Subject: Robot vacuum and mop for our new dock

Hello,

Our customers with pets and hard floors want one robot that vacuums and mops on its own, day or night, and parks itself in a dock. Please design the robot; the dock is a separate project. We plan 200,000 robots a year.

It has to pass under furniture 110 mm off the floor and turn on the spot in a gap of 420 mm, soft bristles aside. It should weigh no more than 4.2 kg, drive at 0.25 m/s or faster, and cross door sills 15 mm high. It must find its way in a dark room and never drive off a stair.

We need at least 10,000 Pa of suction, room for 200 ml of dust and 60 ml of water, and an hour's work at rated power. The rating is 14.4 V and 60 W. Carpets with 6 mm pile must stay dry. When it runs 10 mm off a wall on its right, the dry strip left along that wall may be no wider than 10 mm.

Long hair is the main complaint about the robots we sell now. The owner must be able to take out the main brush without a tool. Pressing the power button must stop every motor even if the software has hung.

The dock is fixed. It offers 20 V on two contacts 95 mm apart and 59 mm above the floor, a water spout on the centre line at 59 mm, and a 38 kHz infrared beacon at 41 mm. A guide on the centre line takes a nose 16 mm wide, 15 to 21 mm above the floor. The robot backs in. The emptying nozzle then covers 170 by 30 mm of its underside, centred 20 mm ahead of the body's middle, and pulls the dust out there.

Kind regards

---

**What the brief asks in numbers**

- Weight: 4.2 kg is 41 N, or 20.6 N a wheel if the wheels carry it all.
- Sill: a 72 mm wheel on a 15 mm step has a lever of √(36² − 21²) = 29.2 mm, so it needs 20.6 × 0.0292 = 0.60 N·m.
- Energy: 60 W for an hour is 60 Wh.
- Wet pads must rise well over 6 mm, and one must reach past the body's side.

**Fitting the 420 mm gap**

| Choice | Taken | Alternative | Why it loses |
|---|---|---|---|
| Plan | Round, 353 mm wide | D shape with square front corners | At this width it sweeps about 500 mm. One that fits is 297 mm wide, less than the 303 mm over my wheel housings |
| Wall mopping | Right pad swings out 46.5° | Pad fixed in its outer place | Sweeps 433 mm |
| Mapping | Lidar turret | Camera | Needs light |
| Pad lift | Spin motor run backward | A lift motor for each pad | Two more motors, drivers and leads |
| Main brush | Two halves with a 4 mm gap | One roller held at both ends | Hair has no free end to leave by |

The axle lies 2 mm behind the middle, so the robot turns almost about its centre. The parked pads and the side brush's arms reach furthest, 181 mm from the turning point: a 362 mm circle. The deck is 79.5 mm high, and the turret brings the height to 96.5 mm.

The battery lies across the robot between caster and roller, with the main board above it. The bin is behind the roller, the fan behind the bin, and the mops at the rear, where they wipe over the wheel tracks.

**Wheels that climb**

Each motor lies on its arm's pivot. Three spur stages give 4 × 3.57 × 3.67 = 52.4 to 1, so 4,200 rpm becomes 80 rpm and 0.30 m/s. The arm is 56.6 mm long and drops the wheel 25 mm. I aim for 10 N at each tyre. The spring's horn has a lever of 26.9 mm, so the spring pulls 10 × 56.3 / 26.9 = 21 N.

On a square 15 mm step, friction alone would need a coefficient of 29.2 / 21 = 1.4. The tyre therefore has two staggered rows of blocks 2 mm high, which can hook over the edge.

**A brush that sheds hair and comes out by hand**

Each half overhangs two ball bearings, 12.1 mm apart. Its tip is 86.1 mm from the inner one, so play at the outer bearing shows 7.1 times at the tip. The fins clear their tunnel by 1.0 mm, which allows 0.14 mm at the bearing. A rigid cap with four hooks holds the bearings up. The owner pinches two latches, takes off the guard, slides each cap 2.4 mm outward and lifts out the half.

**Mops that lift and reach**

The pads are 131.6 mm across on centres 132 mm apart, so they nearly touch. Each spindle carries a peg between helical ramps. Forward drive runs the pad down and spins it. In reverse, two spring-loaded shoes hold the spindle back while the ramps raise it 10 mm.

A spring swings the right pad out and a cam brings it home, so the pad can yield to a wall. At home the cam's nose stands square to the arm, and the load passes through the cam's axis without turning it. The fixed water nozzle is 34 mm from the spin axis at home and 36 mm swung out; both places lie over the disc's inner ring of slots.

**Torque at each drive**

| Drive | Needs, N·m | Has, N·m |
|---|---|---|
| Wheel | 0.60 on a sill | 0.25 rated at 6 W / 14.4 V = 0.42 A, 0.8 peak; the driver's 1.2 A limit allows 0.25 × 1.2 / 0.42 = 0.71, where 1 A would allow only 0.6 |
| Mop | 4 N × 0.6 × 44 mm, and 0.02 for the shoes' drag = 0.13 | 0.18 |
| Roller, both halves | 4.7 N × 0.5 × 19.5 mm = 0.05 | 0.07 |
| Swing cam | 6 N × 22 mm = 0.13 | 0.15 |
| Side brush | to be tested | 0.03 |

The floor loads, the friction values and the cam's 6 N are estimates.

**Materials and processes at 200,000 a year**

| Pieces | Material | Process |
|---|---|---|
| Chassis, shells, bumper, wheel and roller housings, mop discs | PC-ABS | Injection moulding |
| Gear cases, arms, wheel hubs, bearing caps | PA6-GF30 | Injection moulding |
| Gears, lift sleeves, cam, caster fork | Acetal | Injection moulding |
| Bin, tank, windows | PC | Injection moulding, polished |
| Guard, roller cores | ABS | Injection moulding |
| Tyres, roller fins, duct boot | TPE | Injection moulding; tyres over their hubs |
| Motor pinions | Brass | Turned and hobbed |
| Axles, roller shafts, mop spindles | Stainless steel | Cold headed; roller shafts and mop spindles then ground |
| Bumper springs, charging plates | Spring steel, plated brass | Stamped |
| Gaskets, silencer, bin flap | Foam, EPDM | Die cut |

Moulding asks for even walls, mostly 1.8 to 2 mm, and 0.6° of draft. Gearboxes are open tubs with flat covers, so they need no slides. The mop and side-brush boxes share their first two gears.

**Bought parts, power and leads**

I buy the motors, lidar, fan, pump, bearings, sensors and battery. Eight 18650 cells give 14.4 V × 5.2 Ah = 75 Wh. The power key opens the 14.4 V motor supply through its own latch circuit, without the controller. The lidar and pump motors run from the 5 V supply, whose converter is fed behind the key's switch, so they stop too. The controller gives the fan only what the other drives leave of the 60 W.

Every lead to the main board has its own socket. The wheel motors' leads are doubled, since a contact there carries 1 A and the driver gives up to 1.2 A. The rear cliff sensor plugs into the rear board before the fan goes in. Two looms run rearward through forks beside the wheel housings, with slack at the wheel arms, roller unit and swing arm. Three leads reach the top shell and are long enough to plug in with it held 100 mm up. Water tubes stay behind the main board.

**Building and servicing it**

Gearboxes are built aside. Caster, floor sensors and roller unit go into the chassis, then wheels, side-brush drive, mops, rear panel, fan, tank and main board. The bin and the finished top shell follow, then the bumper. Battery and bottom cover go in from below; roller halves, guard, side brush and pads come last. A battery change means taking off the side brush and nine cover screws.

**Check against the brief**

| Target | Verdict |
|---|---|
| 110 mm high; 420 mm gap | Met: 96.5 mm; 362 mm with the pads parked |
| 4.2 kg | Met on an estimate of 3.7 kg; to be weighed |
| 0.25 m/s | Met: 0.30 m/s |
| 15 mm sill | To be tested. With the driver's limit at 1.2 A a wheel has 0.25 × 1.2 / 0.42 = 0.71 N·m for the 0.60; 1 A would leave no torque to spare. The bumper clears 18.3 mm, but the caster is only 11 mm in radius and the guard's skids hang 1.6 mm off the floor, so the body must ride up on its sloped rim. The caster then still hangs 10 mm below the belly; its centre is only 1 mm above the sill's edge, so it needs a push of √(11² − 1²) / 1 = 11 times its load. Tyres loaded with 10 N each give 20 N at a friction coefficient of 1, so if the caster carries more than 20 / 11 = 1.8 N there, it must grow |
| Finding its way in the dark | Met by lidar |
| Stairs | Forward, with four sensors, the stopping distance is to be tested. In reverse a fifth sees an edge square to the path 147 − 2 = 145 mm before the wheels reach it; that stopping distance is to be tested too. It sits between the pads, since the right pad, swung out, would hide one behind its wheel. Missed in reverse if the edge lies more than about 50° aslant: a wheel is 119.5 mm to the side, and 119.5 × tan 50° = 142 mm uses up the lead. What the robot needs to stop comes off the lead first: if that is 30 mm, the limit is arctan((145 − 30) / 119.5) = 44°. How to see the floor behind each wheel, past the pads, has to be worked out before release |
| 10,000 Pa | Met at the fan's full 45 W: 12,000 Pa; to be tested at the floor. Missed if the other motors draw their ratings: 60 W, less 37.5 W for wheels, mops and brushes and 5 W for lidar, pump, obstacle sensor and processor, leaves the fan 17.5 W, or about 12,000 × (17.5 / 45)^(2/3) = 6,400 Pa. Question to the buyer: may suction drop then, or the rating rise to 87.5 W, at which new cells last only 75 / 87.5 = 0.86 h? |
| 200 ml dust, 60 ml water | Met: about 260 and 72 ml |
| 14.4 V, 60 W | Voltage met. Power met at the drives' ratings, since the controller throttles the fan: 37.5 W for wheels, mops and brushes, 5 W for lidar, pump, obstacle sensor and processor and 17.5 W for the fan make 60 W. With the fan's full 45 W it would be 87.5 W. On a sill the wheels may draw 2 × 1.2 × 14.4 = 34.6 W; the controller must then stop the roller, which isn't in the model yet; with that, 34.6 + 12 for the mops + 1.5 for the side brush + 5 = 53 W leaves the fan 7 W |
| One hour | Met at 60 W: 75 / 60 = 1.25 h with new cells |
| Dry carpet | Lift met: the hanging tufts clear the tyres' level by 7 mm, 1 mm over the pile; drips to be tested |
| 10 mm dry strip | About 8 mm by geometry; to be tested on the move |
| Brush out without a tool | Latches, guard and caps are drawn to work by hand, but it isn't shown that a thumb can slide every cap: see the open points below |
| Hair | To be tested |
| Stop button | Met: wheels, mops, brushes, swing cam and fan lose the 14.4 V motor supply, and the lidar and pump motors lose the 5 V that is made from it. With the converter fed ahead of the key's switch, those two would run on. The obstacle sensor goes dead too |
| Dock | Met for the contacts, spout, beacon and nose. The 167 by 27 mm mouth lies within the nozzle's area, but by only 0.6 mm at its rear edge, so I must ask the buyer how closely the dock parks the robot; emptying is to be tested |

The model doesn't yet have the sensors that must see the floor behind each wheel.

Trade-offs I accept:

- With the right pad out, a strip about 61 mm wide between the pads' tufts stays dry until the next pass.
- The side brush is held by a screw.

Still open:

- The pad lift depends on friction at the shoes. Their drag of about 20 N·mm is three times what a wet pad needs, by estimate; how much is left once they are wet and worn is to be tested, and the garter spring made stronger if it's too little.
- The bearing caps should slide with about 10 N of thumb force, but I estimate 60 N if the mouldings come out 0.1 mm tight, so those faces are cut last in the mould. How closely they hold their size over a whole run must be settled too; if not closely enough, the caps need some spring.

design.py (build123d, millimetres) builds the pieces and their assembly, and ends with product, the parts list, where each made piece names the folder of its shop programs. Part 1 of 5:

FILE: design.py
"""Round robot vacuum with a lidar turret, a split roller and two spinning mops. The front is -y, the robot's left is +x."""
import math

from build123d import *


# ---------------------------------------------------------------- sizes
DRAFT, WALL, THIN = 0.6, 2.0, 1.8
LEAN = math.tan(math.radians(DRAFT))
BACKLASH = 0.12  # of the module, off each tooth
TIGHT = 0.1  # interference of a moulded press seat; a knurl, flat or shoulder takes the load
LEAD_IN = 0.4  # chamfer at the mouth of a seat, and on what goes into it
LARGE, MEDIUM, SMALL = 2.9, 2.6, 2.2  # thread-forming screws
PILOT = {LARGE: 2.3, MEDIUM: 2.05, SMALL: 1.75}
CLEAR = {LARGE: 3.2, MEDIUM: 2.9, SMALL: 2.5}
BOSS = {LARGE: 6.0, MEDIUM: 5.6, SMALL: 4.8}

# Body
HEIGHT, DECK, BODY_R, SKIRT_Z = 96.5, 79.5, 174, 20.5
DECK_UNDER, DECK_T, NOSE_R, SKIRT_Y = DECK - WALL, 2.8, 160, 14
FLOOR_Z, FLOOR_TOP, FLOOR_R, FLOOR_NOSE_R = 21, 23.5, 171.6, 166
BELLY_Z, BELLY_T, BELLY_R, BELLY_RIM_R, BELLY_SLOPE = 10, 2.4, 146, 162.5, 0.36
COVER_SCREWS = [(55, -53, 13.6), (-55, -53, 13.6), (63.5, -116.5, 13.6), (-63.5, -116.5, 13.6), (113, -81, 13.6), (-104, 27.8, 13.6), (0, 31, 13.6), (155, 31, 17), (-155, 31, 17)]
TOWERS = [(31, -151), (-31, -151), (-84, -64), (120, -90), (-160.5, 40.5), (102.5, 124.5), (62, 146), (-106, 127)]
TOWER_TOP, DRAIN = 66, (-139, 91)
CABLE_FORKS, FORK_SLOT, FORK_FOOT = [(102.6, 27), (-102.6, 27)], 4.6, 54  # hold the two looms; the deck closes them
FLOOR_RIBS = [((-60, -102), (108, -102)), ((-49, -50), (49, -50)), ((-98, 25), (98, 25)), ((90, -50), (90, -122)), ((57, -102), (57, -134)), ((40, -102), (40, -138)), ((-48, -102), (-48, -112)), ((90, -62), (132, -62))]
GRILLE_X, GRILLE_Z, GRILLE_PITCH, GRILLE_SLOTS, GRILLE_GAP = (-97, -77), 30, 5.6, 8, 2.4
PANEL_HALF, PANEL_TOP, PORT_HALF, PORT_Z, PORT_Y = 70, 71, 25, (32, 68), 163
PANEL_FEET, PANEL_FOOT_Z = [(46, 158), (-46, 158)], 31
PLATE, PLATE_T, PLATE_ANGLE, PLATE_Z, PLATE_R = (25, 16), 0.4, 16, 59, 172.6
LUG_RUNS, LUG_HALF = (0.1, 5), 2

# Bumper
BUMPER_R, BUMPER_WALL, LIP_R, FLANGE_R, BUMPER_END, BUMPER_TRAVEL = 175, 2.4, 176.5, 164.5, 8, 3
STRIP_Z, STRIP_SCREW_R, STRIP_ANGLES, STRIP_BOSS_TOP = 18.3, 170.5, (13.5, 29, 56, 86), 29
GUIDE_PEG, BUMPER_FLOAT = (160, -8), 1.3  # pegs in V slots: a blow on the flank moves the bumper so far aside, and as far back
BEAM, BEAM_FEET, BEAM_Z, BEAM_TRIP, VANE_T = (69, -142), (-6.5, 6.5), 26.5, 0.8, 1.6  # optical switches, and the vanes that cut their beams
WINDOW, WINDOW_Y, WINDOW_Z, POCKET_HALF = (64, 30), -164.6, 49.5, (55, 51)
SIDE_WINDOW, SIDE_ANGLE, SIDE_Z = (16, 38), 193, 51
LEAF_T, LEAF_W, LEAF_KNEE, LEAF_TIP, LEAF_ANGLE, LEAF_R, LEAF_Z = 0.4, 8, 8, 35, 39, 162.95, 40
LEAF_RUNS, FOOT_RUNS, FOOT_HALF, FOOT_R = (13, 32, 4), (0.2, 8.2), 5, 2.4

# Lid, turret, buttons
LID_R, LID_FRONT, LID_REAR, LID_NOTCH_R, RECESS_Z = 134, -46, 94, 52, 77.3
GRIP, GRIP_R, SCOOP, LID_MAGNET = (112, 9.6), 45, (25, 7, 1.7), (33, 86)  # the finger groove behind the lid is (half length, width); its scoop and the magnets
HINGE_Y, HINGE_Z, HINGE_X, HINGE_W, LID_OPEN = -52.5, 74.5, 51.5, 9, 95
HINGE_SEAT, NECK_R, STOP_PEG, CLAMP_W, CLAMP_SCREW, GUSSET_Y = 2.3, (8, 12.3), (10.15, 250, 4), 8, 10, -28  # the peg is (radius, angle, diameter)
LIDAR, TURRET_R, SLOT_Z, COLLAR_R, RING_R, TURRET_POSTS = (0, -61), 37, (80.3, 87.5), (37.1, 38.6), (39.5, 45.5), (-90, 30, 150)
TURRET_SCREW_R, TURRET_FOOT_Z, LIDAR_EAR_Z, TURRET_TILT = 46, 72.5, 67, 1.2  # the cap rocks on its front foot
TURRET_SWITCH_R, TURRET_SWITCH_ANGLE, TURRET_SWITCH_Z = 45, 60, 72
BUTTONS, BUTTON_PAD, BUTTON_X = (0, -132), (68, 17), 14
KEY_BOARD_Z, KEY_SCREW_X = 69, 41

# Gearboxes: z = 0 is the motor's face, x runs from the motor to the output. Gears are (module, teeth, shift)
GEAR_ROOM, FIRST_Z, SECOND_Z, OUTPUT_Z = 15.5, 2.6, 6, 10.3
MOTOR_PINION = (0.5, 12, 0.3)
WHEEL_GEARS = [(0.5, 48, -0.3), (0.6, 14, 0.3), (0.6, 50, -0.3), (0.8, 12, 0.3), (0.8, 44, -0.3)]
MOP_GEARS = [(0.5, 40, -0.3), (0.5, 12, 0.3), (0.5, 40, -0.3), (0.6, 14, 0.3), (0.6, 54, -0.3)]
BRUSH_GEARS = [*MOP_GEARS[:4], (0.6, 42, -0.3)]
MOTOR_D, MOTOR_HOLES, BRUSH_MOTOR_L = 24.4, [(0, 8.5), (0, -8.5)], 18.4  # two holes 17 apart: M3 on the 370 frame, M2 on the 310
MOTOR_PILOT, BOSS_SPIGOT = 6.4, (3.6, 0.8)  # the boss on a motor's face; the spigots that place a cover

# Wheels and caster
WHEEL_D, WHEEL_W, TRACK, AXLE_Y, RIM_D, TREAD_BLOCKS = 72, 18, 239, 2, 64, 18
ARM_X, ARM_TILT, ARM_DROP, HORN, HORN_W, SPRING_POST_Y = 129, 6, 27, 27, 4, 28
ARM_SCREWS = [(20.5, 15), (20.5, -15), (45, 17.8), (45, -17.8)]
WELL_X, WELL_Y, WELL_STEP_X, WELL_TOP, WELL_SHELF = (107.2, 151.3), (-74, 41), 132, 75.1, 60
WELL_EARS, WELL_EAR_Z, WELL_EAR_T = [(128.5, -79), (101.5, 17), (156.5, 12)], 32.5, 3
DROP_SWITCH, DROP_FEET, DROP_Z, DROP_LUG = (131, -44.8), [(-3.25, 1.5), (3.25, 1.5)], 63, 26.5
CASTER, CASTER_WELL_D, CASTER_ROOF, CASTER_TRAIL, CASTER_D, CASTER_W = (0, -133), 50, 31, 9, 22, 19

# Roller unit; points are (y, z)
ROLLER, FIN_R, FIN_TWIST, CORE_D, ROLLER_GAP, MOUTH = (-19.5, 19.5), 19.5, 100, 16, 4, (83.5, -33, -6)
TUNNEL_HALF, TUNNEL_R, TUNNEL_Z, END_X = 84.5, 20.5, 9.8, 98
FLOAT_PIVOT, FLOAT_DROP, FLOAT_LIFT, FLOAT_ARMS = (-76, 15.5), 2, 4, ((80, 84), (-60.5, -64.5))  # degrees below and above the floor
SKID, SKID_Z = (88, ROLLER[0]), 1.6  # the unit's weight bends the fins, at most until the guard's skids touch
EYE_LOW = 13.5
END_SCREWS, END_TOP_SCREW = [(-42.8, 22), (3.8, 22)], (0.4, 60.4)
CAP_Z, CAP_HALF, CAP_SLIDE, CAP_PLAY = (4.9, 8.2), 21.5, 2.4, 0.2  # the bearing caps, about the roller's axis; they slide outward to come off
CAP_HOOK_Y, CAP_TOE_Z, CAP_TOE, CAP_RAMP = (11.4, 14.4), (11.6, 13.4), 2, (1, 0.2)  # their hooks; the ramp under each toe is (length, rise)
CAP_GRIP = (-0.03, 0.03)  # the inner saddle only keeps its bearing from dropping; the outer one, which the floor loads, grips
CROSS_GEAR, CROSS_PINION, IDLER_GEAR, ROLLER_GEAR = (0.5, 54, -0.3), (0.8, 14, 0.3), (0.8, 26, -0.3), (0.8, 28, 0.3)
DUCT_HALF, DUCT_Z, DUCT_END = 27, (32, 48), 6.5
RAMP_R, RAMP_ANGLE, RAMP_HALF, INLET_Z = 99.5, 14.5, 33.6, (35, 48)  # the bin's inlet face is an arc about the roller's pivot
GUARD_HALF, GUARD_Y, GUARD_Z, GUARD_T, STRIP_HALF, HOOK_X = 105, (-43.6, 21), 3, 1.6, 86, 30
LATCH_X, LATCH_Y, LATCH_TRAVEL, LIP_PEGS = (31, 57), 13, 3.5, (-66, -25, 25, 66)

# Side brush
BRUSH, BRUSH_R, BRUSH_ARMS, BRUSH_POSE, DISH_R, DISH_Z = (-114, -93), 75, 83, -118, 52, 16.3
BRUSH_BOX_ANGLE, BRUSH_BOX_Z, BRUSH_SCREWS, BRUSH_EARS = 156, 43.5, [(-11, 0), (27, 13.2), (27, -13.2)], [(7, 17), (35, -19)]

# Mops
MOP, MOP_D, MOP_HUB_D, MOP_DISC_D, MOP_LIFT, PAD_Z = (66, 96), 131.6, 35, 120, 10, 6
MOP_BOX_Z, MOP_FOOT_Z, MOP_FEET, MOP_SCREWS = 56, 29, [(17.4, 0), (28.4, 9), (28.4, -9)], [(-11, 0), (24, 14), (24, -14)]
SPINDLE_D, PEG_Z, LIFT_TURN, LIFT_LAND, SEAL_Z, MOP_BEARING_Z = 11, 45, 120, 15, 26, 34.5
MOP_EYE, MOP_EYE_SIZE = (27, 133), (10, 6)  # looks down at a mop's disc, and reports it lifted
SWING_R, SWING_HOME, SWING_OUT, SWING_HOOK = 65, 66, 46.5, (6, 17)
SWING_RIB, RIB_TILT, RIB_SPAN, HOME_SWITCH = 13.6, 5, (14, 64), (54, -21)  # in the arm's own axes
CAM_REACH, CAM_BEARING, CAM_NOSE, CAM_TAIL, CAM_STOP, CAM_Z, BRACKET_Z = 46, 143, 5, 16, (14, 4), 26.5, 39  # the stop is (radius, diameter)
BRACKET_POSTS, SWING_ANCHOR = [(-149, 66), (-143, 50)], (-157, 53)

# Air and water
BIN_OUTLINE, BIN_TOP, FILTER = [(86, 12), (86, 30), (62, 46), (47, 70)], 75, (80, 10, 42)
FAN, FAN_R, FAN_Z, FAN_EARS, FAN_POST_Z, PLENUM_Y = (0, 115), 32, (36, 60), (-35, 50, 215), 35, 72
TANK_OUTLINE, TANK_TOP, TANK_EARS, TANK_PORTS = [(110, 49), (160, 49), (148, 81), (129, 107), (100, 104), (103, 78)], 61, [(159, 43), (108, 110.5)], [(124, 97), (110, 95), (137, 74)]  # ports: refill, pump, vent and overflow
PUMP, PUMP_EARS, PUMP_Z, NOZZLES = (50, 130), [(40.5, 141.5), (59.5, 118.5)], 33, [(90, 124), (-90, 120.5), (97, 76)]
GASKET_T, TUBE_D, BIN_HOOK_Y, WELL_JOINT, FLAP = 3, 3.5, 22.5, 54, (49.6, 20, 0.8)
EXHAUST_X, EXHAUST_Y, EXHAUST_WALL, SILENCER, SILENCER_R, SILENCER_ANGLE = -42, (126, 148.6), 2.6, (32, 52, 6), 164, 120.2
ELBOW_D, NOZZLE_TOP, NOZZLE_TURNS, PORT_TURNS = 3, 36, (180, 0, 90), (170, 130, 160)  # barbed elbows, and the way that each points

# Pack, boards and sensors
PACK, PACK_AT, PACK_LEAD, PACK_SOCKET, BAY_TOP = (134, 38, 38), (9, -78), (43, -63), (14, 5), 53
BOARD_Z, BOARD_T, BOARD_SCREWS = 58, 1.6, [(-50, -76), (68, -92), (-52, -116), (54, -128), (99, -108), (99, -77)]
REAR_BOARD_Y, REAR_BOARD_SCREWS, BEACON_X, SHELF_Z = 152.5, [(29, 41), (-29, 41)], 6, 52
CLIFFS, CLIFF = [(49, -147), (-49, -147), (141, -70.5), (-141, -70.5), (0, 148)], (21, 9)  # the last looks down between the mops
CARPET = (-36, -129)
EYE_SCREWS, EYE_Z, WALL_EYE, WALL_EYE_POST, SPEAKER = [(18, -140), (-18, -140)], 41, (-159, -39), (-158, -27), (79, -119)


# ---------------------------------------------------------------- sketches and features
ADD, CUT, KEEP = Mode.ADD, Mode.SUBTRACT, Mode.INTERSECT


def polar(radius, angle, about=(0, 0)):
    return (about[0] + radius * math.cos(math.radians(angle)), about[1] + radius * math.sin(math.radians(angle)))


def bearing_of(a, b):
    """The direction from a to b, in degrees."""
    return math.degrees(math.atan2(b[1] - a[1], b[0] - a[0]))


def both(*points):
    """Each point and its twin on the robot's other side."""
    return [(side * p[0], *p[1:]) for p in points for side in (1, -1)]


def disc(d, at=(0, 0)):
    return Face(Wire.make_circle(d / 2, Plane(origin=(*at, 0))))


def shape(*corners, r=0):
    """A closed outline. A corner is (x, y) or (x, y, radius); ("arc", x, y) between two corners bends that side through the point."""
    edges, ends, n = [], [], len(corners)
    for k, c in enumerate(corners):
        before, after = corners[k - 1], corners[(k + 1) % n]
        if c[0] == "arc":
            ends.append(None)
            continue
        p, radius = Vector(c[:2]), c[2] if len(c) > 2 else r
        if radius and "arc" not in (before[0], after[0]):
            u, v = (Vector(before[:2]) - p).normalized(), (Vector(after[:2]) - p).normalized()
            half = math.acos(u.dot(v)) / 2
            ends.append((p + u * (radius / math.tan(half)), p + (u + v).normalized() * (radius / math.sin(half) - radius), p + v * (radius / math.tan(half))))
        else:
            ends.append((p, None, p))
    for k, end in enumerate(ends):
        if end is None:
            continue
        if end[1] is not None:
            edges.append(Edge.make_three_point_arc(*end))
        after = ends[(k + 1) % n]
        if after is None:
            edges.append(Edge.make_three_point_arc(end[2], corners[(k + 1) % n][1:], ends[(k + 2) % n][0]))
        elif (after[0] - end[2]).length > 1e-6:
            edges.append(Edge.make_line(end[2], after[0]))
    face = Face(Wire(edges))
    return face if face.normal_at().Z > 0 else -face


def rect(x0, x1, y0, y1, r=0):
    return shape((x0, y0), (x1, y0), (x1, y1), (x0, y1), r=r)


def bar(a, b, width, r=0):
    """A strip from a to b."""
    return Pos(*a) * Rot(0, 0, bearing_of(a, b)) * rect(0, math.dist(a, b), -width / 2, width / 2, r)


def hull(*circles, grow=0):
    """The outline of a belt laid anticlockwise round circles (centre, radius)."""
    n, corners = len(circles), []
    normal = [bearing_of(a, b) - math.degrees(math.acos((ra - rb) / math.dist(a, b))) for (a, ra), (b, rb) in zip(circles, (*circles[1:], circles[0]))]
    for k, (centre, radius) in enumerate(circles):
        start, sweep = normal[k - 1], (normal[k] - normal[k - 1]) % 360
        corners += [polar(radius + grow, start, centre), ("arc", *polar(radius + grow, start + sweep / 2, centre)), polar(radius + grow, start + sweep, centre)]
    return shape(*corners)


def sector(r0, r1, a0, a1, about=(0, 0)):
    middle = (a0 + a1) / 2
    return shape(polar(r1, a0, about), ("arc", *polar(r1, middle, about)), polar(r1, a1, about), polar(r0, a1, about), ("arc", *polar(r0, middle, about)), polar(r0, a0, about))


def hexagon(flats):
    return shape(*[polar(flats / math.sqrt(3), 60 * k) for k in range(6)])


def prism(sketch, start, end, taper=DRAFT, on=Plane.XY):
    """The sketch, true at height start, run to height end and narrowing by the taper."""
    face = Pos(0, 0, start) * sketch
    solid = Solid.extrude(face, (0, 0, end - start))
    if taper:
        sides = [f for f in solid.faces() if abs(f.normal_at().Z) < 0.01]
        solid = solid.draft(sides, Plane(origin=(0, 0, start), z_dir=(0, 0, math.copysign(1, end - start))), taper)
    return on * solid


def pad(sketch, start, end, taper=DRAFT, on=Plane.XY, mode=ADD):
    """Extrudes a sketch, or a list of them, with draft."""
    add([prism(s, start, end, taper, on) for s in (sketch if isinstance(sketch, list) else [sketch])], mode=mode)


def pocket(sketch, start, end, taper=DRAFT, on=Plane.XY):
    pad(sketch, start, end, taper, on, CUT)


def posts(places, d, start, end, taper=DRAFT, on=Plane.XY):
    pad([disc(d, at) for at in places], start, end, taper, on)


def holes(places, d, start, end, taper=0, on=Plane.XY):
    pocket([disc(d, at) for at in places], start, end, taper, on)


def lathe(*profile, at=(0, 0), r=0):
    """A solid of revolution about Z from corners (radius, z)."""
    return Pos(*at) * Solid.revolve(Plane.XZ * shape(*profile, r=r), 360, Axis.Z)


def seats(places, d, mouth, floor, edge=LEAD_IN):
    """Bores that a pin, bush or bearing is pushed into, with a lead-in at the mouth."""
    throat = mouth + math.copysign(edge, floor - mouth)
    add([lathe((0, mouth), (d / 2 + edge, mouth), (d / 2, throat), (d / 2, floor), (0, floor), at=at) for at in places], mode=CUT)


def teeth(module, count, shift=0.0):
    """An involute spur gear of 20 degrees, a tooth on +x."""
    pitch, pressure = module * count / 2, math.radians(20)
    base, tip, root = pitch * math.cos(pressure), pitch + module * (1 + shift), pitch - module * (1.25 - shift)
    involute = lambda r: math.tan(a := math.acos(min(base / r, 1))) - a
    half = lambda r: math.degrees((module * (math.pi / 2 + 2 * shift * math.tan(pressure)) - BACKLASH * module) / (2 * pitch) + involute(pitch) - involute(r))
    flank, corners = (root, (max(root, base) + tip) / 2, tip), []
    for k in range(count):
        up, down = ([polar(r, 360 * k / count + side * half(r)) for r in flank] for side in (-1, 1))
        corners += [up[0], ("arc", *up[1]), up[2], down[2], ("arc", *down[1]), down[0]]
    return shape(*corners)


def pitch_distance(a, b):
    return a[0] * (a[1] + b[1]) / 2


def shafts(gears):
    """Where the two cluster gears and the output stand, from the motor."""
    first = pitch_distance(MOTOR_PINION, gears[0])
    second = first + pitch_distance(*gears[1:3])
    return first, second, second + pitch_distance(*gears[3:5])


def meshed(angle, gear, mate, direction=0):
    """The angle at which a mate's teeth fall into those of a gear that stands at angle."""
    return direction + 180 + 180 / mate[1] - (angle - direction) * gear[1] / mate[1]


def train(gears, output=0):
    """Places of motor pinion, first and second cluster, for an output gear at that angle."""
    second = meshed(output, gears[4], gears[3], 180)
    first = meshed(second, gears[2], gears[1], 180)
    motor = meshed(first, gears[0], MOTOR_PINION, 180)
    return Pos(0, 0, FIRST_Z - 0.4) * Rot(0, 0, motor), Pos(shafts(gears)[0], 0, FIRST_Z) * Rot(0, 0, first), Pos(shafts(gears)[1], 0, SECOND_Z) * Rot(0, 0, second)


def spot(place, x=0, y=0, z=0):
    return [round(v, 3) for v in (place * Pos(x, y, z)).position]


def tower(at, start, end, screw=MEDIUM):
    """A tall screw post, cored from the side that it stands on."""
    posts([at], 8.4, start, end - 8)
    posts([at], BOSS[screw], end - 8, end)
    holes([at], 5.2, start - FLOOR_TOP + FLOOR_Z, end - 9.6, DRAFT)
    holes([at], PILOT[screw], end, end - 8, DRAFT)


def bosses(places, start, end, screw=MEDIUM, depth=8, on=Plane.XY):
    """Screw bosses with their pilot holes."""
    posts(places, BOSS[screw] + 2 * LEAN * abs(end - start), start, end, on=on)
    holes(places, PILOT[screw], end, end - math.copysign(depth, end - start), DRAFT, on)


# ---------------------------------------------------------------- places that follow from the sizes
ARM, MOP_SPAN, BRUSH_SPAN = shafts(WHEEL_GEARS)[2], shafts(MOP_GEARS)[2], shafts(BRUSH_GEARS)[2]
AXLE = (AXLE_Y, WHEEL_D / 2)
PIVOT = polar(ARM, 180 - ARM_TILT, AXLE)
HORN_X, HORN_TIP = ARM_X + GEAR_ROOM - HORN_W / 2, polar(HORN, 90 - ARM_TILT, PIVOT)
CROSS = polar(29.6, 96, ROLLER)
ROLLER_MOTOR = polar(pitch_distance(MOTOR_PINION, CROSS_GEAR), 19, CROSS)
ROLLER_MOTOR_HOLES = [polar(8, bearing_of(CROSS, ROLLER_MOTOR) + a, ROLLER_MOTOR) for a in (90, -90)]  # 385 frame: two M2.5 holes 16 apart
_a, _b, _c = pitch_distance(IDLER_GEAR, ROLLER_GEAR), math.dist(ROLLER, CROSS), pitch_distance(CROSS_PINION, IDLER_GEAR)
IDLER = polar(_a, bearing_of(ROLLER, CROSS) - math.degrees(math.acos((_a**2 + _b**2 - _c**2) / (2 * _a * _b))), ROLLER)
RIGHT_MOP = (-MOP[0], MOP[1])
SWING = polar(-SWING_R, SWING_HOME, RIGHT_MOP)
CAM = polar(CAM_REACH, CAM_BEARING, SWING)
cam_gap = lambda swing: CAM_REACH * math.sin(math.radians(CAM_BEARING - SWING_HOME - RIB_TILT - swing)) - SWING_RIB - CAM_NOSE
CAM_THROW = cam_gap(0)
CAM_TURN = round(SWING_OUT + math.degrees(math.acos(cam_gap(SWING_OUT) / CAM_THROW)), 1)
CAM_HOME = SWING_HOME + RIB_TILT - 90
CAM_STOP_ANGLE = CAM_HOME + CAM_TURN + math.degrees(math.asin((CAM_NOSE + CAM_STOP[1] / 2) / CAM_STOP[0]))
SWING_PLACE = Pos(*SWING) * Rot(0, 0, SWING_HOME)
STRIP_SCREWS = both(*[polar(STRIP_SCREW_R, a - 90) for a in STRIP_ANGLES])
TURRET_SCREWS = [polar(TURRET_SCREW_R, a, LIDAR) for a in TURRET_POSTS]
CLAMP_X = HINGE_X + HINGE_W + 0.3
HINGE_SCREWS = both((CLAMP_X + CLAMP_W / 2, HINGE_Y - CLAMP_SCREW))
DROP_SCREWS, BEAM_SCREWS = both(*[(DROP_SWITCH[0] + x, DROP_SWITCH[1] + y) for x, y in DROP_FEET]), both(*[(BEAM[0] + x, BEAM[1]) for x in BEAM_FEET])
FAN_POSTS = [polar(FAN_R + 6, a, FAN) for a in FAN_EARS]
FLIP = Rot(180, 0, 0)
HOME_SWITCH_PLACE = SWING_PLACE * Pos(*HOME_SWITCH, BEAM_Z)
TURRET_SWITCH_PLACE = Pos(*polar(TURRET_SWITCH_R, TURRET_SWITCH_ANGLE, LIDAR), TURRET_SWITCH_Z) * Rot(0, 0, TURRET_SWITCH_ANGLE + 90) * FLIP
HOME_SCREWS, TURRET_SWITCH_SCREWS = ([spot(place, x)[:2] for x in BEAM_FEET] for place in (HOME_SWITCH_PLACE, TURRET_SWITCH_PLACE))
GRILLE_PLACE = Rot(0, 0, SILENCER_ANGLE - 90)
ARM_PLACES = [Plane.YZ.offset(ARM_X).location * Pos(*PIVOT) * Rot(0, 0, -ARM_TILT), Plane.YZ.offset(-ARM_X).location * Pos(*PIVOT) * Rot(0, 0, -ARM_TILT) * FLIP]
MOP_PLACES = [Pos(*at, MOP_BOX_Z) * Rot(0, 0, angle) * Pos(-MOP_SPAN, 0) for at, angle in ((MOP, 180 - SWING_HOME), (RIGHT_MOP, SWING_HOME))]
BRUSH_PLACE = Pos(*BRUSH, BRUSH_BOX_Z) * Rot(0, 0, BRUSH_BOX_ANGLE) * FLIP * Pos(-BRUSH_SPAN, 0)
CLIFF_PLACES = [Pos(*at) * Rot(0, 0, bearing_of((0, 0), at) + 90) for at in CLIFFS]
LEAF_PLACES = [Plane((*polar(LEAF_R, side * LEAF_ANGLE - 90), LEAF_Z), x_dir=polar(-side, side * LEAF_ANGLE), z_dir=polar(1, side * LEAF_ANGLE + 90)).location for side in (1, -1)]
LEAF_FOOT = (0, -LEAF_W / 2 - 2.6, 7)  # the screw hole, on the foot's inner face
PLATE_PLANES = [Plane((*polar(PLATE_R, 90 - side * PLATE_ANGLE), PLATE_Z), x_dir=polar(-1, -side * PLATE_ANGLE), z_dir=polar(1, 90 - side * PLATE_ANGLE)) for side in (1, -1)]
SIDE_PLANE = Plane((*polar(BUMPER_R - 0.7, SIDE_ANGLE), SIDE_Z), x_dir=polar(1, SIDE_ANGLE + 90), z_dir=polar(1, SIDE_ANGLE))
ALONG_Y = Plane(origin=(0, 0, 0), x_dir=(-1, 0, 0), z_dir=(0, 1, 0))  # sketches are (-x, z), heights are y
RAMP = Plane((0, *polar(RAMP_R, RAMP_ANGLE, FLOAT_PIVOT)), x_dir=(-1, 0, 0), z_dir=(0, *polar(1, RAMP_ANGLE)))


# ---------------------------------------------------------------- chassis and shells
def split_disc(front, rear, y):
    """A disc with one radius ahead of y and another behind it."""
    a, b = math.sqrt(front**2 - y**2), math.sqrt(rear**2 - y**2)
    return shape((-a, y), ("arc", 0, -front), (a, y), (b, y), ("arc", 0, rear), (-b, y))


def sides(sketch):
    """The sketch and its twin on the robot's other side."""
    twin = sketch.mirror(Plane.YZ)
    return [sketch, twin if twin.normal_at().Z > 0 else -twin]


def notch(at, width, to):
    """A slot with a round end about the point, open at height to."""
    (x, y), half, way = at, width / 2, math.copysign(1, to - at[1])
    spread = half + LEAN * abs(to - y)
    return shape((x - spread, to), (x - half, y), ("arc", x, y - way * half), (x + half, y), (x + spread, to))


def arc_slot(about, radius, a0, a1, width):
    half, ends = width / 2, [polar(radius, a, about) for a in (a0, a1)]
    middle = (a0 + a1) / 2
    return shape(polar(radius + half, a0, about), ("arc", *polar(radius + half, middle, about)), polar(radius + half, a1, about), ("arc", *polar(half, a1 + 90, ends[1])),
                 polar(radius - half, a1, about), ("arc", *polar(radius - half, middle, about)), polar(radius - half, a0, about), ("arc", *polar(half, a0 - 90, ends[0])))


def centred(size, r=0, grow=0, at=(0, 0)):
    return rect(at[0] - size[0] / 2 - grow, at[0] + size[0] / 2 + grow, at[1] - size[1] / 2 - grow, at[1] + size[1] / 2 + grow, r and r + grow)


def mop_feet(place, base):
    """Three raised pads under a mop gearbox, with the screw heads sunk from below."""
    feet = [spot(place, *at)[:2] for at in MOP_FEET]
    posts(feet, 9.2, base + 1, MOP_FOOT_Z)
    holes(feet, 5.8, base, MOP_FOOT_Z - THIN, DRAFT)
    holes(feet, CLEAR[MEDIUM], MOP_FOOT_Z - THIN, MOP_FOOT_Z)


CLIP_SEAT = 5


def clip_seat(place, size, low):
    """A stepped window for a module that snaps in from below."""
    pocket(place * centred(size, 1, 0.1), low, low + CLIP_SEAT, 0)
    pocket(place * centred(size, 1, 0.7), low, low + 0.8, 0)


def guide_slot():
    """A diamond: the springs seat a peg in its front V, a blow on the flank runs it up one side, and the rear V is the stop."""
    side = BUMPER_FLOAT + 0.2
    return hull(((0, 0), 2), ((side, BUMPER_TRAVEL / 2), 2), ((0, BUMPER_TRAVEL), 2), ((-side, BUMPER_TRAVEL / 2), 2))


def boot_gap():
    return rect(-RAMP_HALF - 0.4, RAMP_HALF + 0.4, 0, 20)


def duct_gap():
    return rect(-FILTER[0] / 2 - 0.5, FILTER[0] / 2 + 0.5, 60, 80)


def exhaust_walls():
    """Two walls from the fan's outlet to the grille; each ends in a guide for the silencer."""
    half, thick = SILENCER[0] / 2, EXHAUST_WALL
    rear, front = (spot(GRILLE_PLACE, side * (half + 0.7), SILENCER_R - 1)[:2] for side in (1, -1))
    guide = shape((half - 3, SILENCER_R - thick + 0.3), (half + thick - 0.6, SILENCER_R - thick + 0.3), (half + thick - 0.6, BODY_R), (half - 0.6, BODY_R), (half - 0.6, SILENCER_R + 0.3), (half - 3, SILENCER_R + 0.3))
    knee = (front[0] + 3, EXHAUST_Y[0])
    return [bar((EXHAUST_X + 4, EXHAUST_Y[1]), rear, thick), bar((EXHAUST_X + 4, EXHAUST_Y[0]), (knee[0] - 0.7, knee[1]), thick), bar(knee, front, thick), *(GRILLE_PLACE * g for g in sides(guide))]


def make_chassis():
    with BuildPart() as chassis:
        pad(split_disc(FLOOR_NOSE_R, FLOOR_R, SKIRT_Y + 2.5), FLOOR_Z, FLOOR_TOP, 0)
        # Battery bay and caster well, open below
        pad(centred(PACK, 2, 3.5, PACK_AT), FLOOR_TOP, BAY_TOP)
        pocket(centred(PACK, 2, 1, PACK_AT), FLOOR_Z, BAY_TOP - WALL)
        pad(centred(PACK_SOCKET, 1, 1.8, PACK_LEAD), BAY_TOP, BAY_TOP - WALL + CLIP_SEAT, 0)
        clip_seat(Pos(*PACK_LEAD), PACK_SOCKET, BAY_TOP - WALL)
        well = CASTER_WELL_D / 2 + WALL
        add(lathe((0, FLOOR_TOP), (well, FLOOR_TOP), (well - 0.1, CASTER_ROOF - 0.3), (well - 1.9, CASTER_ROOF + WALL), (0, CASTER_ROOF + WALL), at=CASTER))
        add(belly(THIN + 0.2) & prism(disc(2 * well, CASTER), FLOOR_Z, BELLY_Z + BELLY_T + 0.2))
        holes([CASTER], CASTER_WELL_D, BELLY_Z, CASTER_ROOF, DRAFT)
        posts([CASTER], 8, CASTER_ROOF + WALL, CASTER_ROOF + 9)
        posts([CASTER], 8, CASTER_ROOF, CASTER_ROOF - 1)
        seats([CASTER], 4.2, CASTER_ROOF - 1, CASTER_ROOF + 9)
        # Seats of the floor sensors and the speaker
        pad([place * centred(CLIFF, 1, 1.4) for place in CLIFF_PLACES], FLOOR_Z, FLOOR_Z - 2.5, 0)
        for place in CLIFF_PLACES:
            clip_seat(place, CLIFF, FLOOR_TOP - CLIP_SEAT)
        for at in both(MOP_EYE):
            pad(centred(MOP_EYE_SIZE, 1, 1.8, at), FLOOR_TOP, FLOOR_Z + CLIP_SEAT, 0)
            clip_seat(Pos(*at), MOP_EYE_SIZE, FLOOR_Z)
        posts([CARPET], 17, FLOOR_Z, FLOOR_Z - 3, 0)
        holes([CARPET], 14.1, FLOOR_Z - 3, FLOOR_TOP)
        posts([SPEAKER], 29, FLOOR_TOP, FLOOR_TOP + 3, 0)
        holes([SPEAKER], 26.3, FLOOR_TOP, FLOOR_TOP + 3)
        pocket([centred((18 - abs(k) * 1.2, 2), at=(SPEAKER[0], SPEAKER[1] + k)) for k in (-8, -4, 0, 4, 8)], FLOOR_Z, FLOOR_TOP, 0)
        # Saddles that close the wheel housings' pivot bearings
        for x, width in ((WELL_X[0] + 0.2, 28), (WELL_X[1] - THIN - 0.2, 8.2)):
            pad(sides(rect(x, x + THIN, PIVOT[0] - width / 2, PIVOT[0] + width / 2)), FLOOR_TOP, PIVOT[1] - width / 4)
            holes([PIVOT], width + 0.1, x - 1, x + 3, on=Plane.YZ)
            holes([PIVOT], width + 0.1, -x + 1, -x - 3, on=Plane.YZ)
        # Saddles of the roller unit's pivot
        for inner, outer in FLOAT_ARMS:
            x0, x1 = sorted((outer + math.copysign(0.3, outer), outer + math.copysign(3.3, outer)))
            pad(rect(x0, x1, FLOAT_PIVOT[0] - 5, FLOAT_PIVOT[0] + 5), FLOOR_Z, FLOAT_PIVOT[1] - 2)
            pocket(notch(FLOAT_PIVOT, 5.2, 10), x0 - 1, x1 + 1, 0, Plane.YZ)
        # Stiffening ribs, the lower half of the bin's well and the exhaust chamber
        pad(sides(bar((155, -24), (155, 6), 2)) + sides(rect(80, 96, 9.6, 11.6)) + [rect(-FILTER[0] / 2 - 1, FILTER[0] / 2 + 1, PLENUM_Y - 1.6, PLENUM_Y + 0.4)], FLOOR_TOP, FLOOR_TOP + 5)
        pad([rect(-90, 90, -51.2, -48.6), *(bin_outline(2.5) - bin_outline(0.3) - boot_gap() - duct_gap()).faces()], FLOOR_TOP, WELL_JOINT - 0.2)
        pad(sides(rect(44, 46, 10, BIN_OUTLINE[0][1] + 0.45)), FLOOR_TOP, WELL_JOINT - 0.2)  # these hold the bin against the fan's gasket
        add([prism(wall, FLOOR_TOP, DECK) & hood(WALL + 0.45, DECK_T + 0.2) for wall in exhaust_walls()])
        pad(rect(EXHAUST_X - 1, EXHAUST_X + 1, *EXHAUST_Y), FLOOR_TOP, FAN_Z[0] + 1.7)
        pad([sector(FLOOR_R - 3, FLOOR_R - 1, a, b) for a, b in ((17, 64), (132, 144), (152, 163))], FLOOR_TOP, FLOOR_TOP + 4)
        pad([sector(FLOOR_R - 2.8, FLOOR_R - 0.4, a, b) for a, b in ((6.5, 13), (42, 47), (54, 63), (132, 136), (153, 159), (168, 173.5))], FLOOR_TOP, 60)
        pad([sector(FLOOR_NOSE_R - 3.8, FLOOR_NOSE_R - 1.2, a, b) for a, b in ((314, 332), (341, 353))], FLOOR_TOP, 70)
        pad([bar(a, b, 1.8) for a, b in FLOOR_RIBS], FLOOR_Z, FLOOR_Z - 6)
        pad([centred((FORK_SLOT + 4.2, 3), at=at) for at in CABLE_FORKS], FLOOR_TOP, RECESS_Z - THIN - 0.3)
        pocket([centred((FORK_SLOT, 5), at=at) for at in CABLE_FORKS], RECESS_Z - THIN, FORK_FOOT)
        # Towers for the top shell's screws
        posts(TOWERS, 10.6, FLOOR_TOP, TOWER_TOP)
        holes(TOWERS, 7.4, FLOOR_Z, TOWER_TOP - WALL, DRAFT)
        holes(TOWERS, CLEAR[LARGE], TOWER_TOP - WALL, TOWER_TOP)
        # Posts for the modules
        bosses(both(*WELL_EARS), FLOOR_TOP, WELL_EAR_Z)
        bosses(PANEL_FEET, FLOOR_TOP, PANEL_FOOT_Z)
        bosses(BRACKET_POSTS, FLOOR_TOP, BRACKET_Z)
        bosses(FAN_POSTS, FLOOR_TOP, FAN_POST_Z, depth=9)
        bosses(PUMP_EARS + [WALL_EYE_POST], FLOOR_TOP, PUMP_Z)
        bosses(EYE_SCREWS, CASTER_ROOF + WALL, EYE_Z)
        bosses(BOARD_SCREWS[:2], BAY_TOP, BOARD_Z, depth=6)
        bosses([spot(BRUSH_PLACE, *at)[:2] for at in BRUSH_EARS], FLOOR_TOP, BRUSH_BOX_Z - WALL, depth=17)
        for place in LEAF_PLACES:
            x, y, z = spot(place, *LEAF_FOOT)
            bosses([(x, y)], FLOOR_TOP, z - LEAF_T * (z < LEAF_Z), depth=min(z - FLOOR_TOP - 0.5, 18))
            backing = bar(spot(place, FOOT_HALF + 1.3, 0, LEAF_T + 0.05)[:2], spot(place, FOOT_HALF + 1.3, 0, 8)[:2], 2)  # keeps the leaf from turning on its screw
            pad(backing, LEAF_Z - LEAF_W / 2, LEAF_Z + LEAF_W / 2)
            pad(backing, LEAF_Z - LEAF_W / 2, FLOOR_TOP, -DRAFT)
        for at in BOARD_SCREWS[2:]:
            tower(at, FLOOR_TOP, BOARD_Z)
        bosses(TANK_EARS, FLOOR_TOP, TANK_TOP - WALL, depth=19)
        pad([centred(size, at=SWING_ANCHOR) for size in ((8, 2.4), (2.4, 8))], FLOOR_TOP, MOP_BOX_Z + GEAR_ROOM - 4)
        posts([SWING_ANCHOR], 3, MOP_BOX_Z + GEAR_ROOM - 4, MOP_BOX_Z + GEAR_ROOM)  # the swing spring's eye goes over this
        bosses(BEAM_SCREWS + HOME_SCREWS, FLOOR_TOP, BEAM_Z, SMALL, BEAM_Z - FLOOR_Z)
        posts([CAM], 9, FLOOR_TOP, CAM_Z - 0.3)
        posts([polar(CAM_STOP[0], CAM_STOP_ANGLE, CAM)], CAM_STOP[1], FLOOR_TOP, CAM_Z + 3, 0)  # the cam's tail meets this at home, its flank with the mop out
        mop_feet(MOP_PLACES[0], FLOOR_Z)
        posts([SWING], 10, FLOOR_TOP, 25.9)
        posts([SWING, CAM], 7.8, FLOOR_Z, 19)
        seats([CAM], 3.96, CAM_Z - 0.3, CAM_Z - 6)
        seats([SWING], 4.96, 25.9, 20)
        posts([spot(SWING_PLACE * Rot(0, 0, SWING_OUT + RIB_TILT), 56, SWING_RIB + 2.5)[:2]], 5, FLOOR_TOP, 26)  # the swing arm's outer stop
        # Water nozzles over the mops, and the lug that guides the robot into its dock
        posts(NOZZLES, ELBOW_D + 3, FLOOR_TOP, NOZZLE_TOP)
        seats(NOZZLES, ELBOW_D + 0.05, NOZZLE_TOP, NOZZLE_TOP - 4)
        holes(NOZZLES, 2.4, NOZZLE_TOP - 4, FLOOR_Z, DRAFT)
        pad(rect(-8, 8, 162, FLOOR_R - 0.4, 1), FLOOR_Z, 15)
        pocket(rect(-6.2, 6.2, 160, FLOOR_R - 2.2), 15, FLOOR_Z - 1)
        # Bosses of the bottom cover's screws
        for x, y, seat in COVER_SCREWS:
            posts([(x, y)], BOSS[LARGE], FLOOR_Z, seat + WALL)
            if seat + 10.5 > FLOOR_TOP + 1:
                posts([(x, y)], BOSS[LARGE], FLOOR_TOP, seat + 11)
            holes([(x, y)], PILOT[LARGE], seat + WALL, seat + 11, DRAFT)
        # Openings for the roller unit, wheels, side brush, mop spindles and bumper
        pocket(rect(-106, 106, -47.5, 9, 2), FLOOR_Z, FLOOR_TOP, 0)
        pocket(sides(shape((109.4, -44), (128, -44), (128, -56.5), (149.1, -56.5), (149.1, 25), (133, 25), (133, WELL_Y[1] - THIN), (109.4, WELL_Y[1] - THIN), r=2)), FLOOR_Z, FLOOR_TOP, 0)
        holes([BRUSH, MOP], 14, FLOOR_Z, FLOOR_TOP)
        holes([DRAIN], 7.4, FLOOR_Z, FLOOR_TOP)
        pocket(arc_slot(SWING, SWING_R, SWING_HOME, SWING_HOME + SWING_OUT, 14), FLOOR_Z, FLOOR_TOP, 0)
        holes([(x, y + BUMPER_TRAVEL / 2) for x, y in STRIP_SCREWS], 12, FLOOR_Z, FLOOR_TOP)
        pocket(sides(Pos(*GUIDE_PEG) * guide_slot()), FLOOR_Z, FLOOR_TOP, 0)
    return chassis.part


def belly(lift=0):
    """All that lies over the bottom cover's skin, or over its inner face: flat, a cone at the rim, and the side brush's dish."""
    top = FLOOR_Z + 4
    with BuildPart() as room:
        add(lathe((0, BELLY_Z + lift), (BELLY_R, BELLY_Z + lift), (BELLY_R + (top - BELLY_Z) / BELLY_SLOPE, top + lift), (0, top + lift)))
        add(lathe((0, 0), (DISH_R + 12, 0), (DISH_R + 12, BELLY_Z + lift - 4), (DISH_R - 19, DISH_Z + lift, 40), (0, DISH_Z + lift), at=BRUSH), mode=CUT)
    return room.solid()


def cover_outline(inset=0, spread=0):
    """The bottom cover in plan; its rear edge keeps clear of the mops."""
    r, rim, wing = MOP_D / 2 + 2.5 + inset, BELLY_RIM_R + spread, BODY_R - WALL - 0.2 - inset
    front, side = (math.sqrt(v**2 - (SKIRT_Y + inset) ** 2) for v in (rim, wing))
    return shape((-front, SKIRT_Y + inset), ("arc", 0, -rim), (front, SKIRT_Y + inset), (side, SKIRT_Y + inset), ("arc", *polar(wing, 10)), polar(wing, 16 - inset / 3), polar(r, -44, MOP),
                 ("arc", *polar(r, -95, MOP)), polar(r, -150, MOP), ("arc", 0, 64.5 - inset * 1.3), polar(r, -30, RIGHT_MOP), ("arc", *polar(r, -60, RIGHT_MOP)), polar(r, -100, RIGHT_MOP),
                 (-96, 33.5 - inset), (-118, 33.5 - inset), (-136, 38.5 - inset), polar(wing, 164 + inset / 3), ("arc", *polar(wing, 170)), (-side, SKIRT_Y + inset))


def caster_scoop():
    """A finger prises the roller out here."""
    return lathe((0, BELLY_Z), (CASTER_WELL_D / 2 + 4.5, BELLY_Z), (CASTER_WELL_D / 2, BELLY_Z + 1.4), (0, BELLY_Z + 1.4), at=CASTER) & prism(sector(5, 40, 52, 128, CASTER), BELLY_Z, FLOOR_Z, 0)


def make_bottom_cover():
    with BuildPart() as cover:
        add(belly() & prism(cover_outline(), BELLY_Z - 1, FLOOR_Z))
        add(belly(THIN) & prism(cover_outline(THIN, 1), FLOOR_Z + 1, BELLY_Z + BELLY_T), mode=CUT)
        # Screw wells, the pack's fence and the keepers of the roller unit's pivot
        for x, y, seat in COVER_SCREWS:
            add(belly(0.5) & prism(disc(9.6, (x, y)), BELLY_Z, seat + WALL))
            holes([(x, y)], 6.6, BELLY_Z - 1, seat, DRAFT)
            holes([(x, y)], CLEAR[LARGE], seat, seat + WALL)
        pad([centred((1.4, 24), at=(PACK_AT[0] + side * (PACK[0] / 2 + 1), PACK_AT[1])) for side in (1, -1)], BELLY_Z + 1, BELLY_Z + 6)
        pad([centred((1.4, 30), at=(PACK_AT[0] + x, PACK_AT[1])) for x in (-45, -15, 15, 45)], BELLY_Z + 1, BAY_TOP - WALL - PACK[2] - 0.2, 0)
        for inner, outer in FLOAT_ARMS:
            pad(centred((2, 4.4), at=(outer + math.copysign(1.8, outer), FLOAT_PIVOT[0])), BELLY_Z + 1, FLOAT_PIVOT[1] - 2.6, 0)
        # Openings and the label's recess
        pocket(shape((-GUARD_HALF - 1, GUARD_Y[0] + 6), (-GUARD_HALF + 6, GUARD_Y[0] - 1), (GUARD_HALF + 1, GUARD_Y[0] - 1), (GUARD_HALF + 1, GUARD_Y[1] + 1.2), (-GUARD_HALF - 1, GUARD_Y[1] + 1.2), r=1.5), FLOOR_Z, BELLY_Z - 1)
        pocket(sides(shape((109.2, -47, 3), (149, -47, 4), (149, 24, 6), (133, 24, 2), (133, 41, 3), (109.2, 41, 3))), FLOOR_Z + 1, BELLY_Z - 1)
        holes([CASTER], CASTER_WELL_D + 0.6, FLOOR_Z, BELLY_Z - 1, DRAFT)
        add(caster_scoop(), mode=CUT)
        holes([CARPET], 16, FLOOR_Z, BELLY_Z - 1, DRAFT)
        holes([BRUSH], 27, FLOOR_Z, BELLY_Z - 1, DRAFT)
        pocket([place * centred((23, 8.4), 1, at=(0, 0.9)) for place in CLIFF_PLACES], FLOOR_Z, BELLY_Z - 1)
        pocket(rect(-50, 50, -82, -51, 3), BELLY_Z, BELLY_Z + 0.25, 0)
    return cover.part


def hood(inset=0, roof=None):
    """The top shell's outer body, or the room in it."""
    r, top = BODY_R - inset, DECK - (roof or inset)
    return lathe((0, SKIRT_Z - inset), (r + inset * 0.014, SKIRT_Z - inset), (r - 0.8, top, 4.5 - inset), (0, top))

def lid_outline(grow=0):
    with BuildSketch() as outline:
        Circle(LID_R + grow)
        Polygon((-160, LID_FRONT + 15 - grow), (-60, LID_FRONT - grow), (60, LID_FRONT - grow), (160, LID_FRONT + 15 - grow), (160, LID_REAR + grow), (-160, LID_REAR + grow), align=None, mode=KEEP)
        fillet([v for v in outline.vertices() if v.Y > 80], 42 + grow)
        fillet([v for v in outline.vertices() if v.Y < 0 and abs(v.X) > 100], 26 + grow)
        with Locations(LIDAR):
            Circle(LID_NOTCH_R - grow, mode=CUT)
    return outline.face()


def bin_outline(grow=0):
    corners = BIN_OUTLINE + [(-x, y) for x, y in reversed(BIN_OUTLINE)]
    return offset_outline(shape(*corners, r=5), grow)


def hatch(grow=0):
    """The bin's way through the deck, with room for the loops of its lid."""
    return (bin_outline(0.8 + grow) + sides(centred((6, 13), 1, grow, (BIN_OUTLINE[0][0] - 0.6, BIN_HOOK_Y)))).face()


def grip_outline(grow=0):
    return rect(-GRIP[0] - grow, GRIP[0] + grow, 0, LID_REAR + GRIP[1] + grow, GRIP_R + grow)


def offset_outline(face, grow):
    grown = Face(face.outer_wire().offset_2d(grow)) if grow else face
    return grown if grown.normal_at().Z > 0 else -grown


MAGNET_Z = DECK_UNDER - 2  # the face of the shell's magnets; the lid's stand 0.4 over them


def shell_plan():
    """The top shell steps in behind the bumper."""
    flare = math.sqrt(NOSE_R**2 - 12**2)
    plan = [(flare, -12), (168, 0), (168, SKIRT_Y), (190, SKIRT_Y), (190, 190)]
    return shape((-flare, -12), ("arc", 0, -NOSE_R), *plan, *[(-x, y) for x, y in reversed(plan[1:])])


def make_top_shell():
    with BuildPart() as shell:
        add(hood())
        add(hood(WALL, DECK_T), mode=CUT)
        add([prism(s, DECK_UNDER + 1, FLOOR_TOP + 0.2) & hood(1) for s in sides(rect(165, 180, SKIRT_Y - 1, SKIRT_Y + WALL + 0.6))])
        pad(shell_plan(), SKIRT_Z, DECK + 1, mode=KEEP)
        # The ledge under the bumper's flange
        pad(sector(NOSE_R - 3, 168, 179, 361), RECESS_Z - THIN, RECESS_Z, 0)
        pad([sector(NOSE_R - 3, NOSE_R - 0.8, a, b) for a, b in ((208, 254), (286, 332))], RECESS_Z - THIN, 56)  # inner wall behind the bumper
        pad([sector(158, 160, a, b) for a, b in ((42, 62), (151, 158))] + [bar(polar(141, a), polar(157.5, a), 1.6) for a in (225, 240, 300, 313)], DECK_UNDER, 71)
        # The lid's recess with its finger groove and magnets
        pad([lid_outline(2.3), grip_outline()], DECK_UNDER, RECESS_Z - THIN, 0)
        pad(rect(-SCOOP[0] - 1, SCOOP[0] + 1, LID_REAR - SCOOP[1] - 1, LID_REAR + 3.5, 3), RECESS_Z - THIN, RECESS_Z - THIN - SCOOP[2], 0)
        posts(both(LID_MAGNET), 10.6, RECESS_Z - THIN, MAGNET_Z - 3.4)
        pocket(lid_outline(0.6), DECK, RECESS_Z, 0)
        add(Solid.make_loft([Pos(0, 0, z) * grip_outline(grow).outer_wire() for z, grow in ((DECK, 0), (RECESS_Z, 2.5 - GRIP[1]))], ruled=True), mode=CUT)
        pocket(rect(-SCOOP[0], SCOOP[0], LID_REAR - SCOOP[1], LID_REAR + 2.4, 2), RECESS_Z, RECESS_Z - SCOOP[2], 30)
        holes(both(LID_MAGNET), 7.6, RECESS_Z, MAGNET_Z)
        holes(both(LID_MAGNET), 4.2, MAGNET_Z, MAGNET_Z - 2)
        # The hatch and the upper half of the bin's well; the rib that closes the exhaust chamber over the fan's outlet
        pocket(hatch(), RECESS_Z - THIN, RECESS_Z, 0)
        pad(list((hatch(1.9) - hatch() - duct_gap()).faces()), RECESS_Z - THIN, WELL_JOINT)
        pocket(boot_gap(), WELL_JOINT, WELL_JOINT + 6)
        pad(rect(EXHAUST_X - 1, EXHAUST_X + 1, EXHAUST_Y[0] + 1, EXHAUST_Y[1] - 1), DECK_UNDER, FAN_Z[1] + 0.3)
        # Hinges
        pocket(sides(rect(HINGE_X - 0.4, CLAMP_X + CLAMP_W + 0.4, LID_FRONT - 0.6, GUSSET_Y + 1)), RECESS_Z - THIN, RECESS_Z, 0)
        pocket(sides(rect(HINGE_X - 0.4, CLAMP_X + CLAMP_W + 0.4, HINGE_Y - HINGE_SEAT - 0.4, LID_FRONT)), RECESS_Z - THIN, DECK_UNDER, 0)
        pad(sides(rect(CLAMP_X, CLAMP_X + CLAMP_W, HINGE_Y - HINGE_SEAT - 0.1, HINGE_Y + 2)), DECK_UNDER, HINGE_Z + HINGE_SEAT, 0)
        pad(sides(rect(CLAMP_X, CLAMP_X + CLAMP_W, HINGE_Y - HINGE_SEAT - WALL, HINGE_Y - HINGE_SEAT)) + [bar((x, HINGE_Y - HINGE_SEAT - 1), (x, y + 2), WALL) for x, y in HINGE_SCREWS], DECK_UNDER, HINGE_Z - HINGE_SEAT)
        bosses(HINGE_SCREWS, DECK_UNDER, HINGE_Z - HINGE_SEAT, depth=6.2)
        # Turret opening, the stepped bosses that the cap's feet ride on, the trim ring's seat and the buttons
        posts(TURRET_SCREWS, 8, DECK_UNDER, TURRET_FOOT_Z + WALL, 0)
        bosses(TURRET_SCREWS, DECK_UNDER, LIDAR_EAR_Z, depth=9)
        bosses(TURRET_SWITCH_SCREWS, DECK_UNDER, TURRET_SWITCH_Z, SMALL, 5.3)
        holes([LIDAR], 2 * COLLAR_R[1] + 1.6, DECK - DECK_T, DECK)
        holes([LIDAR], 2 * RING_R[1] + 0.3, DECK, DECK - 0.9)
        pocket(centred(BUTTON_PAD, BUTTON_PAD[1] / 2 - 0.1, 0.2, BUTTONS), DECK_UNDER, DECK, 0)
        pocket(centred(BUTTON_PAD, BUTTON_PAD[1] / 2 - 0.1, 2.3, BUTTONS), DECK_UNDER, DECK - DECK_T, 0)
        bosses(both((KEY_SCREW_X, BUTTONS[1])), DECK_UNDER, KEY_BOARD_Z + BOARD_T, SMALL, 6)
        # Screw bosses, and the upper seat of the swing arm's pivot
        bosses(TOWERS, DECK_UNDER, TOWER_TOP, LARGE, 10)
        posts([SWING], 8.4, RECESS_Z - THIN, 55.5)
        holes([SWING], 5.25, 55.5, 65.2, DRAFT)
        holes([SWING], 6.4, 55.5, 56.1, 45)
        holes([SWING], 3.8, 65.2, RECESS_Z - THIN, DRAFT)
        pad(disc(5, SWING_ANCHOR) - disc(2, SWING_ANCHOR), DECK_UNDER, MOP_BOX_Z + GEAR_ROOM + 0.3, 0)  # keeps the swing spring on its post
        # Rear: the panel's notch, the docking fin and the exhaust grille with its fading grooves
        pocket(shape((-PANEL_HALF - 1.1, SKIRT_Z - 1), (PANEL_HALF + 1.1, SKIRT_Z - 1), (PANEL_HALF + 0.3, PANEL_TOP + 0.3, 4), (-PANEL_HALF - 0.3, PANEL_TOP + 0.3, 4)), 155, 180, 0, ALONG_Y)
        for reach, low, high in ((BODY_R - 2.2, PANEL_TOP + 0.4, DECK_UNDER), (BODY_R - 3, PANEL_TOP - 2, PANEL_TOP + 0.4)):  # these back the panel's upper edge
            pad([bar(polar(165, a), polar(reach, a), 1.4) for a in (77, 103)], high, low, 0)
        pad(rect(-2, 2, BODY_R - 6, BODY_R - 0.9, 1), DECK - 3, DECK + 1.2, 2)
        levels = [GRILLE_Z + k * GRILLE_PITCH for k in range(GRILLE_SLOTS)]
        pocket([rect(-GRILLE_X[1], -GRILLE_X[0], z, z + GRILLE_GAP, 1) for z in levels], 138, 160, 0, ALONG_Y)
        for z in levels:
            radius = BODY_R - 0.8 * (z - SKIRT_Z) / (DECK - SKIRT_Z)
            pocket(shape(polar(radius - 0.9, 122), ("arc", *polar(radius - 0.55, 133)), polar(radius + 0.05, 144), polar(185, 144), polar(185, 122)), z, z + GRILLE_GAP, 0)
    return shell.part


def hinge_neck():
    """The lid's swan neck with its gusset, in (y, z)."""
    pin, (inner, outer), half = (HINGE_Y, HINGE_Z), NECK_R, HINGE_SEAT + 0.05
    foot, end = HINGE_Z - math.sqrt(inner**2 - half**2), STOP_PEG[1] - 14
    return shape((HINGE_Y + inner + 0.1, DECK_UNDER + 0.5), (GUSSET_Y, DECK_UNDER + 0.5), (GUSSET_Y, DECK_UNDER - 0.5), polar(outer, 0, pin), ("arc", *polar(outer, 300, pin)), polar(outer, end, pin),
                 polar(inner - 0.2, end, pin), (HINGE_Y - half, foot + 2), (HINGE_Y - half, HINGE_Z), ("arc", HINGE_Y, HINGE_Z + half), (HINGE_Y + half, HINGE_Z), (HINGE_Y + half, foot),
                 ("arc", *polar(inner, 325, pin)), polar(inner, 0, pin))


LID_RIM_Z = DECK - 0.6


def make_lid():
    with BuildPart() as lid:
        pad(lid_outline(), LID_RIM_Z, DECK, 0)
        chamfer(lid.faces().sort_by(Axis.Z)[-1].edges(), 0.2)
        pad(lid_outline(), LID_RIM_Z, DECK_UNDER, 35)  # the bevel clears the deck as it opens, and a fingertip gets under it
        posts(both((100, -20), (100, 60)), 3, DECK_UNDER, RECESS_Z, 0)
        pad(sides(rect(40, 56, 26, 28)), DECK_UNDER, BIN_TOP + LID_WALL + 0.2, 0)  # these keep the bin down
        posts(both(LID_MAGNET), 6.8, DECK_UNDER, MAGNET_Z + 0.4, 0)
        holes(both(LID_MAGNET), 4.2, MAGNET_Z + 0.4, MAGNET_Z + 2.4)
        for side in (1, -1):
            x0, x1 = sorted((side * HINGE_X, side * (HINGE_X + HINGE_W)))
            add(prism(hinge_neck(), side * HINGE_X, side * (HINGE_X + HINGE_W), on=Plane.YZ) & prism(rect(x0, x1, HINGE_Y - 12, GUSSET_Y + 2), DECK_UNDER + 0.5, 60))
            pad([disc(2 * HINGE_SEAT - 0.2, (HINGE_Y, HINGE_Z)), disc(STOP_PEG[2], polar(*STOP_PEG[:2], (HINGE_Y, HINGE_Z)))], side * (HINGE_X + HINGE_W - 1), side * (CLAMP_X + 3.6), 0, Plane.YZ)
            holes([(HINGE_Y, HINGE_Z - NECK_R[0] - 0.4)], 2.4, side * (HINGE_X + HINGE_W), side * (HINGE_X + 1.5), DRAFT, Plane.YZ)
    return lid.part


CLAMP_BASE = -HINGE_SEAT - 4


def make_hinge_clamp():
    """Drawn about the lid's pin. It closes the pin's seat, and its nose stops the peg on the lid's neck."""
    stop, seat, tail = polar(STOP_PEG[0], STOP_PEG[1] + LID_OPEN)[1] + STOP_PEG[2] / 2, HINGE_SEAT, CLAMP_SCREW + 3.6
    section = shape((-12.5, stop), (CLAMP_BASE, stop, 0.6), (CLAMP_BASE, -3.5), (-4.4, CLAMP_BASE), (tail, CLAMP_BASE), (tail, -seat), (-seat, -seat, 0.8), (-seat, 1.8), (-12.5, 1.8))
    with BuildPart() as clamp:
        for side in (1, -1):
            pad(section, 0, side * CLAMP_W / 2, on=Plane.YZ)
        holes([(0, CLAMP_SCREW)], CLEAR[MEDIUM], CLAMP_BASE - 1, 0)
    return clamp.part


LOBE, LIDAR_Z = (((0, 0), 16), ((0, 41), 12)), (60, 75.5, 92.5)  # the lidar's belt motor lies in the lobe
VANE_Z = (TURRET_SWITCH_Z - 8, TURRET_SWITCH_Z - 4.25)
